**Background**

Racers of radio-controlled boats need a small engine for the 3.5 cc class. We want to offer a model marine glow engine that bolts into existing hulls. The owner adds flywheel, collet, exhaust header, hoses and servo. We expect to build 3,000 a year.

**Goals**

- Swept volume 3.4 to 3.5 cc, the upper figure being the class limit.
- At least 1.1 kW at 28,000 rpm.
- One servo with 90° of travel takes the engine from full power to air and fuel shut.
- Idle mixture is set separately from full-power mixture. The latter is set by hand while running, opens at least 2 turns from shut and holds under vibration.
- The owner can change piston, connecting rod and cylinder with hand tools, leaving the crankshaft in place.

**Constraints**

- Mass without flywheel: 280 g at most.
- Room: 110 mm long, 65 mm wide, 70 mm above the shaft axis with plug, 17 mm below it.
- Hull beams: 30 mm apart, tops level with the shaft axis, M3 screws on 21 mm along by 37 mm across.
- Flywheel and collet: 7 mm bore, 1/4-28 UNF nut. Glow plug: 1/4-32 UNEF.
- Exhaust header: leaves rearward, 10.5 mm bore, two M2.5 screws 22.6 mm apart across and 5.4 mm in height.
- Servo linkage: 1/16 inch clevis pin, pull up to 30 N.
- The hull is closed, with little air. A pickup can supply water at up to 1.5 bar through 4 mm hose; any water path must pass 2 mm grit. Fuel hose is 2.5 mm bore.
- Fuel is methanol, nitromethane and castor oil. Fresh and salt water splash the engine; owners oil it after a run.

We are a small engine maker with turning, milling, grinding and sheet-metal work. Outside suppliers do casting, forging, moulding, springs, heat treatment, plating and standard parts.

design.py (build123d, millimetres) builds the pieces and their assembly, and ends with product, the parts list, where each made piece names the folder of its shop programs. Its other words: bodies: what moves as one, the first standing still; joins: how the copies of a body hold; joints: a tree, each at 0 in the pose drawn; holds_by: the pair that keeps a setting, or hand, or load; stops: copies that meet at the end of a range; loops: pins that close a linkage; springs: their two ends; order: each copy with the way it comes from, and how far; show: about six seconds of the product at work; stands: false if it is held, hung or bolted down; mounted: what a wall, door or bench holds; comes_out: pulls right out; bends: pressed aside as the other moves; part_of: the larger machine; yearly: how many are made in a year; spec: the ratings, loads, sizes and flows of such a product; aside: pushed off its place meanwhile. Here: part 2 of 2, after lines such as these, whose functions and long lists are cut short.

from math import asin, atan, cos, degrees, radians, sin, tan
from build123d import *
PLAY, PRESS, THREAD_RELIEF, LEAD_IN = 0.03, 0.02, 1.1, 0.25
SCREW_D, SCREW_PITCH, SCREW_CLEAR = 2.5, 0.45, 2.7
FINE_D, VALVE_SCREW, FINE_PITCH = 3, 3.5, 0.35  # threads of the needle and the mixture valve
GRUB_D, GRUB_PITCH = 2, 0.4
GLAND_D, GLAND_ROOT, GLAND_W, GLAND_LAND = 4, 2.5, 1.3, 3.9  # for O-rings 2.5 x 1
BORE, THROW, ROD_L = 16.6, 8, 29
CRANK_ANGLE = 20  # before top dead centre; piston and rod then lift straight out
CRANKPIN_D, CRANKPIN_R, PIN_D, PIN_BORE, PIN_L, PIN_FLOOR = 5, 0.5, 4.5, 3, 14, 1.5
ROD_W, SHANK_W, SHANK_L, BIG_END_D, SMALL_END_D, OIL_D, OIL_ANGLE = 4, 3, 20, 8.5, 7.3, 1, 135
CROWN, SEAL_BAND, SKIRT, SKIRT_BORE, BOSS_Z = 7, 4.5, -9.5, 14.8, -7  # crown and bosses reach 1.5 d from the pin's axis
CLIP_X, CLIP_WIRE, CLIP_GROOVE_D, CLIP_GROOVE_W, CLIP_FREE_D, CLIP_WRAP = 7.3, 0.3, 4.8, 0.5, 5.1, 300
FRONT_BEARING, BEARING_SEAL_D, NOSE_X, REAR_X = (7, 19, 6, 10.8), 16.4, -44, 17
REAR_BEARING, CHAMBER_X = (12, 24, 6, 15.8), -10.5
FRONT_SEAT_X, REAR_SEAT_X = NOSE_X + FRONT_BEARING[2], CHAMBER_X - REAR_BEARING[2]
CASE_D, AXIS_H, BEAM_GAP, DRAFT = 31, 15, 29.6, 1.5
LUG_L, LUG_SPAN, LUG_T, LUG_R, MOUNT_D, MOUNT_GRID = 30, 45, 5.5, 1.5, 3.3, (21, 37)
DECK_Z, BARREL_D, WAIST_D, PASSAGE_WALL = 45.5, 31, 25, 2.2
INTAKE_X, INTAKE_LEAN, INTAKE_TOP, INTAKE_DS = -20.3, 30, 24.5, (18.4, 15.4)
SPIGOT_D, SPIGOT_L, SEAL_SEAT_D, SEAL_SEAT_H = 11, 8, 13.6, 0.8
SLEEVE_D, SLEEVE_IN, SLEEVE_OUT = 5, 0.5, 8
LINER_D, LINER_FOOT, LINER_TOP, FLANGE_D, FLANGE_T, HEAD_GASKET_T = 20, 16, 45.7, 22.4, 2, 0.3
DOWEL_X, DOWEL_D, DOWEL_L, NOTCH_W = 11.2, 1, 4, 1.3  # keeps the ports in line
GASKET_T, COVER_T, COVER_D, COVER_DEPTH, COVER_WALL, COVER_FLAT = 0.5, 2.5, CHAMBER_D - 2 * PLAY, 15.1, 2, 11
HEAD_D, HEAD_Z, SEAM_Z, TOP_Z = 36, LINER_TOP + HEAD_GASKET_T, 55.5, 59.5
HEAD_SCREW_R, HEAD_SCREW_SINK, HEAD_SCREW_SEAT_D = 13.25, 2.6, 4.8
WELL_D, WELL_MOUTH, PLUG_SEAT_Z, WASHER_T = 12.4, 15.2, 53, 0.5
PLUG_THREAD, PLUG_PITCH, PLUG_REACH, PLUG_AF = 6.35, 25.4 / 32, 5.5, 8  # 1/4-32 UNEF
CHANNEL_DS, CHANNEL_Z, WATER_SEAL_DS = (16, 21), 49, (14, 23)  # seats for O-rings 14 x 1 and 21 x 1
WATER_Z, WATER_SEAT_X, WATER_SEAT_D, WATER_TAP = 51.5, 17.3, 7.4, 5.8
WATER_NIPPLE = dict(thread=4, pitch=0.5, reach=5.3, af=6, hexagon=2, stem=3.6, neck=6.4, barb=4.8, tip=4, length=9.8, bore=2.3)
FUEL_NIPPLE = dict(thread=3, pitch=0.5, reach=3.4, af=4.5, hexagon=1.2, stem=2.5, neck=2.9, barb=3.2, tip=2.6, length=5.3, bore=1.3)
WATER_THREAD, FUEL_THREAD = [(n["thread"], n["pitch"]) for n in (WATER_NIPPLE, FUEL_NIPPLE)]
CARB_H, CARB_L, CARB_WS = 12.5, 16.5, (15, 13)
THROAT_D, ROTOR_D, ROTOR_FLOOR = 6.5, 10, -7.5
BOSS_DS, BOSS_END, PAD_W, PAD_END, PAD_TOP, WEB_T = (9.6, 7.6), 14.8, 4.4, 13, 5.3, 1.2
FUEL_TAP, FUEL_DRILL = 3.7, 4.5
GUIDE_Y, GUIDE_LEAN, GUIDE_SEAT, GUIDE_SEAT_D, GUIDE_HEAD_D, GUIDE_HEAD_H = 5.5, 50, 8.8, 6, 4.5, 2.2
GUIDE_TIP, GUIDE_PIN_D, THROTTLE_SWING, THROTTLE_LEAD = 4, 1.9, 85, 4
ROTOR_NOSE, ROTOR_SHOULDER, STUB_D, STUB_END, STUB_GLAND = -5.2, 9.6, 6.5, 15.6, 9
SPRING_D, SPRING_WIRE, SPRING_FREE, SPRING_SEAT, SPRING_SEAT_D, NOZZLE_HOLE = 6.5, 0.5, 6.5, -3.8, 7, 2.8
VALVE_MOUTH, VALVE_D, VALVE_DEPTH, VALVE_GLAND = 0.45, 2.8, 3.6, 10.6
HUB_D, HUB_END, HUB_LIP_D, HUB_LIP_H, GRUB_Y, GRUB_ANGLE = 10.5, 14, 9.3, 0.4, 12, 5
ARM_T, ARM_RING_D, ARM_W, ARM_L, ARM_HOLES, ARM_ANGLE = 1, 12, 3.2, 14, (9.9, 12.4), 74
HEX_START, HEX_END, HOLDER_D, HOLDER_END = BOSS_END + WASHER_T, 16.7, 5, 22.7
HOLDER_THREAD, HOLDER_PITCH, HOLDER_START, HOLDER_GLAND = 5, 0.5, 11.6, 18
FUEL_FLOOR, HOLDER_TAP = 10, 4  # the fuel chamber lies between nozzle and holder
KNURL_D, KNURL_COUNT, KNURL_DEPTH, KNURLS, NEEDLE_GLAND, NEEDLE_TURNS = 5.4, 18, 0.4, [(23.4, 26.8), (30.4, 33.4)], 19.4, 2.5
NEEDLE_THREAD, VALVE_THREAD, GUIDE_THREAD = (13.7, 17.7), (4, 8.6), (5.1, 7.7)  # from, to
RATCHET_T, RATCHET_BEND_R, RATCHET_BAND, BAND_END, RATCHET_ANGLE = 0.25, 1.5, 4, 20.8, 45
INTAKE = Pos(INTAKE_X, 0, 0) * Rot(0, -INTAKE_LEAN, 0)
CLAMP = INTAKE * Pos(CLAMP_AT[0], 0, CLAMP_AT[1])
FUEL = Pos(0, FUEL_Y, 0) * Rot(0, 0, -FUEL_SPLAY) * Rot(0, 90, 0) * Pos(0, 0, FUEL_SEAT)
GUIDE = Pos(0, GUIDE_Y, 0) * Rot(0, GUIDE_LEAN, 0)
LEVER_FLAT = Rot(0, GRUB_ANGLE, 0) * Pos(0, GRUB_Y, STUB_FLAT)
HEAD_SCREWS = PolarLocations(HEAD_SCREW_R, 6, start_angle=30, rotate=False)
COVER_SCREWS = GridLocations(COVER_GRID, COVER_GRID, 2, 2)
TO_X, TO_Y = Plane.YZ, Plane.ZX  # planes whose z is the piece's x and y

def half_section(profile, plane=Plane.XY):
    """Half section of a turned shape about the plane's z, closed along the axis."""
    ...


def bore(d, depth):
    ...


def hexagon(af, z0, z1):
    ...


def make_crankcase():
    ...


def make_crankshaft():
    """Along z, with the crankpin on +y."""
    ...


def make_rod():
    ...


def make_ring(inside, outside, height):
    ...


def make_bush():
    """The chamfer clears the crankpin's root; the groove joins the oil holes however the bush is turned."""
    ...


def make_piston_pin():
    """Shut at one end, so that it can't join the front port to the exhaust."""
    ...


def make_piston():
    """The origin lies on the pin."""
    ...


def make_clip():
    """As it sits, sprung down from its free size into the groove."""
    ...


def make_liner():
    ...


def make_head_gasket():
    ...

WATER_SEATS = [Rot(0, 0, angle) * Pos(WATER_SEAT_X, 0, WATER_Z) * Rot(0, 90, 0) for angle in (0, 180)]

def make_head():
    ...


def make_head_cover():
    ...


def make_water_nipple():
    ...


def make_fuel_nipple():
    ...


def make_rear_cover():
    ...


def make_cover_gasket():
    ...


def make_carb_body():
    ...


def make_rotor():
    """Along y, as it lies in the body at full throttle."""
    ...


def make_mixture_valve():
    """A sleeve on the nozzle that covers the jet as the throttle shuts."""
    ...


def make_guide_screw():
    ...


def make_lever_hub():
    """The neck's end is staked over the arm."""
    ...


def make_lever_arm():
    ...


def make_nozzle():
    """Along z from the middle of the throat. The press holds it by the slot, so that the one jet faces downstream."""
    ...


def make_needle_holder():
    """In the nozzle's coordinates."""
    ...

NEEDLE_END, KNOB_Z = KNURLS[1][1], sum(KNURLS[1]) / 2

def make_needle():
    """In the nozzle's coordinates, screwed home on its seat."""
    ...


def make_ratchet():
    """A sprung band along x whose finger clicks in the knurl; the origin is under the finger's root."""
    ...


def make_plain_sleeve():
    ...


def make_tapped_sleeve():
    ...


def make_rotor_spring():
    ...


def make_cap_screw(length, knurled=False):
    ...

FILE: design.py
def make_set_screw(d, key):
    """As long as it is thick."""
    with BuildPart() as screw:
        revolve(half_section([(d - 0.6, -d), (d, 0.3 - d), (d, 0)]), Axis.Z)
        with BuildSketch():
            RegularPolygon(key / 2, 6, major_radius=False)
        extrude(amount=-0.4 * d, mode=Mode.SUBTRACT)
    return screw.part


def make_o_ring(inside, cord=1):
    with BuildPart() as ring:
        Torus((inside + cord) / 2, cord / 2)
    return ring.part

def make_glow_plug():
    with BuildPart() as plug:
        grooves = [p for z in (6.6, 7.4) for p in ((2.4, z), (2, z + 0.25), (2.4, z + 0.5))]
        revolve(half_section([(5.5, -PLUG_REACH), (PLUG_THREAD, 0.5 - PLUG_REACH), (PLUG_THREAD, 0), (6.8, 0), (6.8, 3.7), (5.4, 4.4), (4.6, 4.4), (4.2, 4.8),
                         (2.4, 4.8), *grooves, (2.4, 8.8), (2, 9)]), Axis.Z)
        add(hexagon(PLUG_AF, 0, 3))
        with Locations((0, 0, -2)):
            bore(3, 3.5)
    return plug.part


# Where the pieces stand
ENGINE = Pos(0, 0, AXIS_H)
SHAFT = ENGINE * TO_X.location
CRANK = SHAFT * Rot(0, 0, CRANK_ANGLE)
CRANKPIN = CRANK * Pos(0, THROW)
ROD_LEAN = degrees(asin(THROW * sin(radians(CRANK_ANGLE)) / ROD_L))
ROD = CRANKPIN * Rot(0, 0, -CRANK_ANGLE - ROD_LEAN)
PIN_Z = THROW * cos(radians(CRANK_ANGLE)) + ROD_L * cos(radians(ROD_LEAN))
PIN = SHAFT * Pos(0, PIN_Z)
CARB = ENGINE * INTAKE * Pos(0, 0, INTAKE_TOP + CARB_H / 2)
NEEDLE_SIDE, LEVER_SIDE = CARB * Rot(90, 0, 0), CARB * Rot(-90, 0, 0)
NEEDLE = NEEDLE_SIDE * Pos(0, 0, NEEDLE_TURNS * FINE_PITCH) * Rot(0, 0, RATCHET_ANGLE - 5 * 360 / KNURL_COUNT)
HUB = LEVER_SIDE * Rot(0, 0, GRUB_ANGLE - 90)
NEAR_SLEEVE, FAR_SLEEVE = ENGINE * CLAMP * Rot(90, 0, 0), ENGINE * CLAMP * Rot(-90, 0, 0)
COVER = SHAFT * Pos(0, 0, REAR_X + GASKET_T)
ON_WASHER = Pos(0, 0, WASHER_T)

if __name__ == "__main__":
    head_screw, cover_screw = make_cap_screw(18), make_cap_screw(8, knurled=True)
    water_nipple, water_washer = make_water_nipple(), make_ring(4.1, 7, WASHER_T)
    clip, small_o_ring = make_clip(), make_o_ring(GLAND_ROOT)
    assembly = Compound(children=[
        ENGINE * make_crankcase(),  # Crankcase-1
        SHAFT * Pos(0, 0, NOSE_X) * make_ring(BEARING_SEAL_D, *FRONT_BEARING[1:3]),  # Front bearing outer ring-1
        SHAFT * Pos(0, 0, NOSE_X + 0.2) * make_ring(FRONT_BEARING[3] + 0.1, BEARING_SEAL_D, FRONT_BEARING[2] - 0.4),  # Front bearing seal-1
        SHAFT * Pos(0, 0, NOSE_X) * make_ring(FRONT_BEARING[0], FRONT_BEARING[3], FRONT_BEARING[2]),  # Front bearing inner ring-1
        SHAFT * Pos(0, 0, REAR_SEAT_X) * make_ring(REAR_BEARING[3] + 0.1, *REAR_BEARING[1:3]),  # Rear bearing outer ring-1
        SHAFT * Pos(0, 0, REAR_SEAT_X) * make_ring(REAR_BEARING[0], REAR_BEARING[3], REAR_BEARING[2]),  # Rear bearing inner ring-1
        CRANK * make_crankshaft(),  # Crankshaft-1
        ROD * make_rod(),  # Connecting rod-1
        ROD * Pos(0, 0, -ROD_W / 2) * make_bush(),  # Big-end bush-1
        ENGINE * Pos(0, 0, PIN_Z) * make_piston(),  # Piston-1
        PIN * Pos(0, 0, -PIN_L / 2) * make_piston_pin(),  # Piston pin-1
        *[PIN * Pos(0, 0, x) * clip for x in (-CLIP_X, CLIP_X)],  # Pin clip
        ENGINE * Pos(DOWEL_X, 0, DECK_Z - DOWEL_L) * make_ring(0.6, DOWEL_D, DOWEL_L),  # Liner pin-1
        ENGINE * make_liner(),  # Liner-1
        ENGINE * Pos(0, 0, LINER_TOP) * make_head_gasket(),  # Head gasket-1
        ENGINE * make_head(),  # Head-1
        ENGINE * Pos(0, 0, SEAM_Z - SEAL_SEAT_H / 2) * make_o_ring(WATER_SEAL_DS[0]),  # Inner water seal-1
        ENGINE * Pos(0, 0, SEAM_Z - SEAL_SEAT_H / 2) * make_o_ring(CHANNEL_DS[1]),  # Outer water seal-1
        ENGINE * make_head_cover(),  # Head cover-1
        *[ENGINE * Pos(0, 0, TOP_Z - HEAD_SCREW_SINK) * place * head_screw for place in HEAD_SCREWS],  # Head screw

        *[ENGINE * seat * water_washer for seat in WATER_SEATS],  # Water washer
        *[ENGINE * seat * ON_WASHER * water_nipple for seat in WATER_SEATS],  # Water nipple
        ENGINE * Pos(0, 0, PLUG_SEAT_Z) * make_ring(6.4, 9, WASHER_T),  # Plug washer-1
        ENGINE * Pos(0, 0, PLUG_SEAT_Z) * ON_WASHER * make_glow_plug(),  # Glow plug-1
        COVER * Pos(0, 0, -GASKET_T) * make_cover_gasket(),  # Cover gasket-1
        COVER * make_rear_cover(),  # Rear cover-1
        *[COVER * Pos(0, 0, COVER_T) * place * cover_screw for place in COVER_SCREWS],  # Cover screw
        CARB * make_carb_body(),  # Carburettor body-1
        CARB * Pos(0, 0, -(CARB_H + SEAL_SEAT_H) / 2) * make_o_ring(SPIGOT_D),  # Carburettor seal-1
        NEAR_SLEEVE * make_tapped_sleeve(),  # Tapped sleeve-1
        FAR_SLEEVE * make_plain_sleeve(),  # Plain sleeve-1
        FAR_SLEEVE * Pos(0, 0, SLEEVE_OUT) * make_cap_screw(14),  # Retainer screw-1
        CARB * make_rotor(),  # Throttle rotor-1
        LEVER_SIDE * Pos(0, 0, ROTOR_FLOOR) * make_rotor_spring(),  # Rotor spring-1
        CARB * GUIDE * make_guide_screw(),  # Guide screw-1
        LEVER_SIDE * make_mixture_valve(),  # Mixture valve-1
        LEVER_SIDE * Pos(0, 0, VALVE_GLAND + GLAND_W / 2) * small_o_ring,  # Valve O-ring-1
        HUB * make_lever_hub(),  # Lever hub-1
        CARB * LEVER_FLAT * Pos(0, 0, SCREW_D) * make_set_screw(SCREW_D, 1.3),  # Lever set screw-1
        LEVER_SIDE * Pos(0, 0, HUB_END) * Rot(0, 0, 90 + ARM_ANGLE) * make_lever_arm(),  # Lever arm-1
        NEEDLE_SIDE * make_nozzle(),  # Nozzle-1
        NEEDLE_SIDE * Pos(0, 0, BOSS_END) * make_ring(5.1, 7.5, WASHER_T),  # Holder washer-1
        NEEDLE_SIDE * make_needle_holder(),  # Needle holder-1
        NEEDLE * make_needle(),  # Needle-1
        NEEDLE * Pos(0, 0, NEEDLE_GLAND + GLAND_W / 2) * small_o_ring,  # Needle O-ring-1
        NEEDLE * Pos(KNURL_D / 2 - 0.2, 0, KNOB_Z) * Rot(0, 90, 0) * make_set_screw(GRUB_D, 0.9),  # Set screw-1
        NEEDLE_SIDE * Rot(0, 0, RATCHET_ANGLE + 180) * Pos(-HOLDER_D / 2, 0, BAND_END) * Rot(0, -90, 0) * make_ratchet(),  # Ratchet spring-1
        CARB * FUEL * make_ring(3.1, 5, WASHER_T),  # Fuel washer-1
        CARB * FUEL * ON_WASHER * make_fuel_nipple(),  # Fuel nipple-1
    ])


def made(folder, material, finish, **more):
    return {"folder": folder, "material": material, "finish": finish, **more}


def thread(male, d, pitch, place, start, end):
    return {"male": male, "d": d, "pitch": pitch, "from": at(place, z=start), "to": at(place, z=end)}


def at(place, x=0, y=0, z=0):
    return [round(v, 4) for v in (place * Pos(x, y, z)).position]


def way(place, x=0, y=0, z=1):
    return [round(b - a, 4) for a, b in zip(place.position, (place * Pos(x, y, z)).position)]


def put(names, direction, travel):
    return {"put": [n if n[0] == "@" or n[-1].isdigit() else n + "-1" for n in names.split(", ")], "from": direction, "travel": travel}


X, Y, Z = [1, 0, 0], [0, 1, 0], [0, 0, 1]
FRONT, NEAR = [-1, 0, 0], [0, -1, 0]
CAST, ALLOY, BRASS, STAINLESS = "aluminium A380", "aluminium 6061-T6", "brass C360", "stainless steel 303"
HARD, SPRING = "case-hardening steel 16MnCr5", "stainless spring steel 301"
SEALED_BEARING = {"bought": "sealed stainless ball bearing 607-2RZ C3"}
VITON = {"material": "rubber FKM", "finish": "black rubber"}
EPDM = {"material": "rubber EPDM", "finish": "black rubber"}  # bears methanol, nitromethane and castor oil
PISTON, CON_ROD = ["Piston-1", "Piston pin-1", "Pin clip-1", "Pin clip-2"], ["Connecting rod-1", "Big-end bush-1"]
UNHOOK, PISTON_FLOAT = ROD_W + 0.05, (LINER_D - BORE) / 2 - PLAY

product = {
    "name": "Model marine glow engine, 3.46 cc",
    "yearly": 3000,
    "pieces": {
        "Crankcase": made("crankcase", CAST, "aluminium"),
        "Crankshaft": made("crankshaft", HARD, "steel"),
        "Connecting rod": made("rod", "aluminium 7075-T6", "aluminium"),
        "Big-end bush": made("bush", "phosphor bronze", "bronze"),
        "Piston": made("piston", "aluminium B390", "aluminium"),  # expands less than A380
        "Piston pin": made("piston_pin", "bearing steel 100Cr6", "steel"),
        "Pin clip": made("clip", "spring steel", "steel", flexible=True),
        "Liner": made("liner", BRASS, "nickel"),
        "Head gasket": made("head_gasket", "aluminium 1050-H14", "aluminium"),
        "Head": made("head", ALLOY, "aluminium", threads=[thread(False, *WATER_THREAD, seat, 0, -WATER_TAP) for seat in WATER_SEATS]),
        "Head cover": made("head_cover", ALLOY, "aluminium"),
        "Water nipple": made("water_nipple", BRASS, "nickel", threads=[thread(True, *WATER_THREAD, Pos(), 0, -WATER_NIPPLE["reach"])]),
        "Cover gasket": made("cover_gasket", "card", "grey card"),
        "Rear cover": made("rear_cover", CAST, "aluminium"),
        "Carburettor body": made("carb_body", CAST, "aluminium", threads=[
            thread(False, *FUEL_THREAD, FUEL, 0, -FUEL_TAP), thread(False, SCREW_D, SCREW_PITCH, GUIDE, ROTOR_D / 2, GUIDE_SEAT),
            thread(False, HOLDER_THREAD, HOLDER_PITCH, Rot(90, 0, 0), BOSS_END - HOLDER_TAP, BOSS_END)]),
        "Tapped sleeve": made("tapped_sleeve", STAINLESS, "steel"),
        "Plain sleeve": made("plain_sleeve", STAINLESS, "steel"),
        "Throttle rotor": made("rotor", STAINLESS, "steel", threads=[thread(False, VALVE_SCREW, FINE_PITCH, Rot(-90, 0, 0), THROAT_D / 2, STUB_GLAND)]),
        "Rotor spring": made("rotor_spring", "stainless steel 304", "steel"),
        "Guide screw": made("guide_screw", STAINLESS, "steel", threads=[thread(True, SCREW_D, SCREW_PITCH, Pos(), *GUIDE_THREAD)]),
        "Mixture valve": made("mixture_valve", BRASS, "brass", threads=[thread(True, VALVE_SCREW, FINE_PITCH, Pos(), *VALVE_THREAD)]),
        "Lever hub": made("lever_hub", "brass C260", "nickel", set=True),
        "Lever arm": made("lever_arm", "stainless steel 420", "steel"),
        "Nozzle": made("nozzle", BRASS, "brass"),
        "Needle holder": made("needle_holder", BRASS, "nickel", threads=[
            thread(True, HOLDER_THREAD, HOLDER_PITCH, Pos(), HOLDER_START, HEX_START),
            thread(False, FINE_D, FINE_PITCH, Pos(), HOLDER_GLAND, HOLDER_START)]),
        "Needle": made("needle", BRASS, "nickel", threads=[thread(True, FINE_D, FINE_PITCH, Pos(), *NEEDLE_THREAD)]),
        "Ratchet spring": made("ratchet", SPRING, "steel", flexible=True),
        "Fuel nipple": made("fuel_nipple", BRASS, "nickel", threads=[thread(True, *FUEL_THREAD, Pos(), 0, -FUEL_NIPPLE["reach"])]),
        "Front bearing outer ring": {**SEALED_BEARING, "material": "stainless steel 420", "finish": "steel"},
        "Front bearing seal": {**SEALED_BEARING, "material": "rubber NBR", "finish": "black rubber"},
        "Front bearing inner ring": {**SEALED_BEARING, "material": "stainless steel 420", "finish": "steel"},
        "Rear bearing outer ring": {"bought": "BEARING 6901 C3"},
        "Rear bearing inner ring": {"bought": "BEARING 6901 C3"},
        "Liner pin": {"bought": "spring pin ISO 8752 1 x 4", "material": "spring steel", "finish": "blackened steel"},
        "Head screw": {"bought": "ISO4762 M2.5x18"},
        "Cover screw": {"bought": "ISO4762 M2.5x8"},
        "Retainer screw": {"bought": "ISO4762 M2.5x14"},
        "Set screw": {"bought": "ISO4026 M2x2", "material": "stainless steel A2", "finish": "steel"},  # with a locking patch
        "Lever set screw": {"bought": "ISO4026 M2.5x2.5"},
        "Carburettor seal": {"bought": "ORING 11x1", **EPDM},
        "Inner water seal": {"bought": "ORING 14x1", **VITON},
        "Outer water seal": {"bought": "ORING 21x1", **VITON},
        "Valve O-ring": {"bought": "ORING 2.5x1", **EPDM},
        "Needle O-ring": {"bought": "ORING 2.5x1", **EPDM},
        "Water washer": {"bought": "sealing washer 4 x 7 x 0.5", "material": "aluminium 1050-H14", "finish": "aluminium"},
        "Fuel washer": {"bought": "sealing washer 3 x 5 x 0.5", "material": "aluminium 1050-H14", "finish": "aluminium"},
        "Holder washer": {"bought": "sealing washer 5 x 7.5 x 0.5", "material": "aluminium 1050-H14", "finish": "aluminium"},
        "Plug washer": {"bought": "sealing washer 6.4 x 9 x 0.5", "material": "copper", "finish": "copper"},
        "Glow plug": {"bought": "glow plug 1/4-32 UNEF, 1.5 V", "material": "steel", "finish": "nickel", "grams": 3,
                      "threads": [thread(True, PLUG_THREAD, PLUG_PITCH, Pos(), 0, -PLUG_REACH)]},
    },
    "bodies": {
        "case": ["Crankcase-1"],
        "crank": ["Crankshaft-1", "Front bearing inner ring-1", "Rear bearing inner ring-1"],
        "rod": CON_ROD,
        "piston": PISTON,
        "rotor": ["Throttle rotor-1", "Lever hub-1", "Lever arm-1", "Lever set screw-1"],
        "valve": ["Mixture valve-1", "Valve O-ring-1"],
        "needle": ["Needle-1", "Needle O-ring-1", "Set screw-1"],
    },
    "joins": [
        ["Front bearing outer ring-1", "Crankcase-1", "press"],
        ["Rear bearing outer ring-1", "Crankcase-1", "press"],
        ["Front bearing inner ring-1", "Crankshaft-1", "press"],
        ["Liner pin-1", "Crankcase-1", "press"],
        ["Big-end bush-1", "Connecting rod-1", "press"],
        ["Pin clip-1", "Piston-1", "snap"],
        ["Pin clip-2", "Piston-1", "snap"],
        ["Lever hub-1", "Lever arm-1", "stake"],
        ["Nozzle-1", "Carburettor body-1", "press"],
        ["Ratchet spring-1", "Needle holder-1", "press"],  # the sprung band is pressed onto the tube
        ["Tapped sleeve-1", "Carburettor body-1", "clamp"],  # both sleeves wedge the spigot as a split cotter
        ["Plain sleeve-1", "Carburettor body-1", "clamp"],
    ],
    "joints": [
        {"name": "crank", "type": "hinge", "on": "case", "moves": "crank", "at": at(SHAFT), "axis": FRONT, "holds_by": "load"},
        {"name": "big end", "type": "hinge", "on": "crank", "moves": "rod", "at": at(CRANKPIN), "axis": X},
        {"name": "piston", "type": "slide", "on": "case", "moves": "piston", "at": at(PIN), "axis": Z,
         "range": [ROD_L - THROW - PIN_Z, ROD_L + THROW - PIN_Z], "holds_by": "load"},
        {"name": "throttle", "type": "screw", "on": "case", "moves": "rotor", "at": at(CARB), "axis": NEAR, "pitch": THROTTLE_LEAD,
         "range": [0, THROTTLE_SWING], "holds_by": "hand"},  # the boat's servo holds it, and a straight groove gives the lead
        {"name": "idle mixture", "type": "screw", "on": "rotor", "moves": "valve", "at": at(CARB), "axis": NEAR, "pitch": FINE_PITCH,
         "range": [-360 * 34, 720], "comes_out": True,  # off its thread after 14 turns, and then drawn out
         "holds_by": ["Valve O-ring-1", "Throttle rotor-1"]},
        {"name": "needle", "type": "screw", "on": "case", "moves": "needle", "at": at(CARB), "axis": NEAR, "pitch": FINE_PITCH,
         "range": [-360 * NEEDLE_TURNS, 360 * 10], "comes_out": True, "holds_by": ["Ratchet spring-1", "Needle-1"]},
    ],
    "loops": [{"between": ["rod", "piston"], "at": at(PIN), "axis": X}],
    "stops": [
        {"joint": "throttle", "at": 0, "between": ["Throttle rotor-1", "Guide screw-1"]},
        {"joint": "throttle", "at": THROTTLE_SWING, "between": ["Throttle rotor-1", "Guide screw-1"]},
        {"joint": "idle mixture", "at": 720, "between": ["Mixture valve-1", "Throttle rotor-1"]},
        {"joint": "needle", "at": -360 * NEEDLE_TURNS, "between": ["Needle-1", "Nozzle-1"]},
    ],
    "bends": [["Ratchet spring-1", "Needle-1"]],
    "springs": [{"copy": "Rotor spring-1", "from": ["case", at(CARB, y=ROTOR_FLOOR)], "to": ["rotor", at(CARB, y=SPRING_SEAT)]}],
    "order": [
        {"put": ["Crankcase-1"]},
        # both bearings go into the heated case
        put("Front bearing outer ring, Front bearing seal, Front bearing inner ring", FRONT, 10),
        put("Rear bearing outer ring, Rear bearing inner ring", X, 40),
        put("Crankshaft", X, 95),  # drawn into the front ring by a nut on its own thread
        {"group": "piston", "steps": [
            {"put": ["Connecting rod-1"]}, put("Big-end bush", FRONT, 6), put("Piston", Z, 15), put("Pin clip-1", FRONT, 16),
            put("Piston pin", X, 16), put("Pin clip-2", X, 16)]},
        {"put": ["@piston"], "path": [[PISTON_FLOAT, 0, 0], [0, 0, 45]],  # the rod slides along the piston pin to pass the crankpin
         "aside": {name: [UNHOOK - PISTON_FLOAT, 0, 0] for name in CON_ROD}},
        put("Liner pin", Z, 6),
        put("Liner", Z, 32),
        put("Cover gasket", X, 5),
        put("Rear cover", X, 20),
        put("Cover screw-1, Cover screw-2, Cover screw-3, Cover screw-4", X, 10),
        put("Head gasket", Z, 5),
        put("Head", Z, 10),
        put("Water washer-1", X, 5),
        put("Water nipple-1", X, 8),
        put("Water washer-2", FRONT, 5),
        put("Water nipple-2", FRONT, 8),
        put("Inner water seal, Outer water seal", Z, 5),
        put("Head cover", Z, 5),
        put(", ".join(f"Head screw-{k + 1}" for k in range(6)), Z, 22),
        put("Plug washer", Z, 10),
        put("Glow plug", Z, 15),
        {"group": "carburettor", "steps": [
            {"put": ["Carburettor body-1"]},
            put("Nozzle", NEAR, 18),
            put("Holder washer", NEAR, 4),
            put("Needle holder", NEAR, 6),
            put("Ratchet spring", NEAR, 8),
            {"group": "needle", "steps": [{"put": ["Needle-1"]}, put("Needle O-ring", Y, 16), put("Set screw", way(NEEDLE, 1, 0, 0), 4)]},
            put("@needle", NEAR, 20),
            put("Fuel washer", way(CARB * FUEL), 4),
            put("Fuel nipple", way(CARB * FUEL), 6),
            put("Rotor spring", Y, 18),
            {"group": "rotor", "steps": [
                {"put": ["Mixture valve-1"]}, put("Valve O-ring", NEAR, 12), put("Throttle rotor", NEAR, 18)]},
            put("@rotor", Y, 16),
            put("Guide screw", way(CARB * GUIDE), 8),
            {"group": "lever", "steps": [{"put": ["Lever arm-1"]}, put("Lever hub", NEAR, 4)]},
            put("@lever", Y, 8),
            put("Lever set screw", way(CARB * LEVER_FLAT), 4),
            put("Carburettor seal", way(CARB, z=-1), 10)]},
        put("Tapped sleeve", NEAR, 10),
        put("Plain sleeve", Y, 10),
        put("@carburettor", way(CARB), 12),
        put("Retainer screw", Y, 18),
    ],
    "show": [
        {"move": {"needle": -180}, "seconds": 0.8},
        {"move": {"throttle": 55}, "seconds": 0.7},
        {"move": {"crank": 720}, "seconds": 2, "steady": True},
        {"move": {"throttle": 0, "crank": 1080}, "seconds": 0.7, "steady": True},
        {"move": {"crank": 2880}, "seconds": 2, "steady": True},
    ],
    "spec": {
        "grams": 230,
        "mates": [["Crankshaft-1", "1/4-28"], ["Crankcase-1", f"holes {MOUNT_GRID[1]}"]],
        "loads": [{"joint": "crank", "newton_metres": 0.43}, {"joint": "throttle", "newtons": 30}, {"in": "Liner-1", "bar": 40},
                  {"on": "Piston-1", "newtons": 860, "way": [0, 0, -1], "at": at(ENGINE, z=PIN_Z + CROWN)}],
        "flows": [
            {"of": "water", "bar": 1.5, "in": at(ENGINE * WATER_SEATS[1], z=9), "out": at(ENGINE * WATER_SEATS[0], z=9), "bore": 2},
            {"of": "methanol", "bar": 0.1, "in": at(CARB * FUEL, z=5), "out": at(NEEDLE_SIDE, z=0.5),
             "open": {"needle": 0}, "shut": {"needle": -360 * NEEDLE_TURNS}},
            {"of": "air", "bar": 0.1, "in": at(CARB, z=CARB_H / 2), "out": at(SHAFT, z=REAR_SEAT_X),
             "open": {"throttle": 0}, "shut": {"throttle": THROTTLE_SWING}}],
    },
    "stands": False,
    "mounted": ["Crankcase-1"],
    "part_of": "radio-controlled model boat",
}
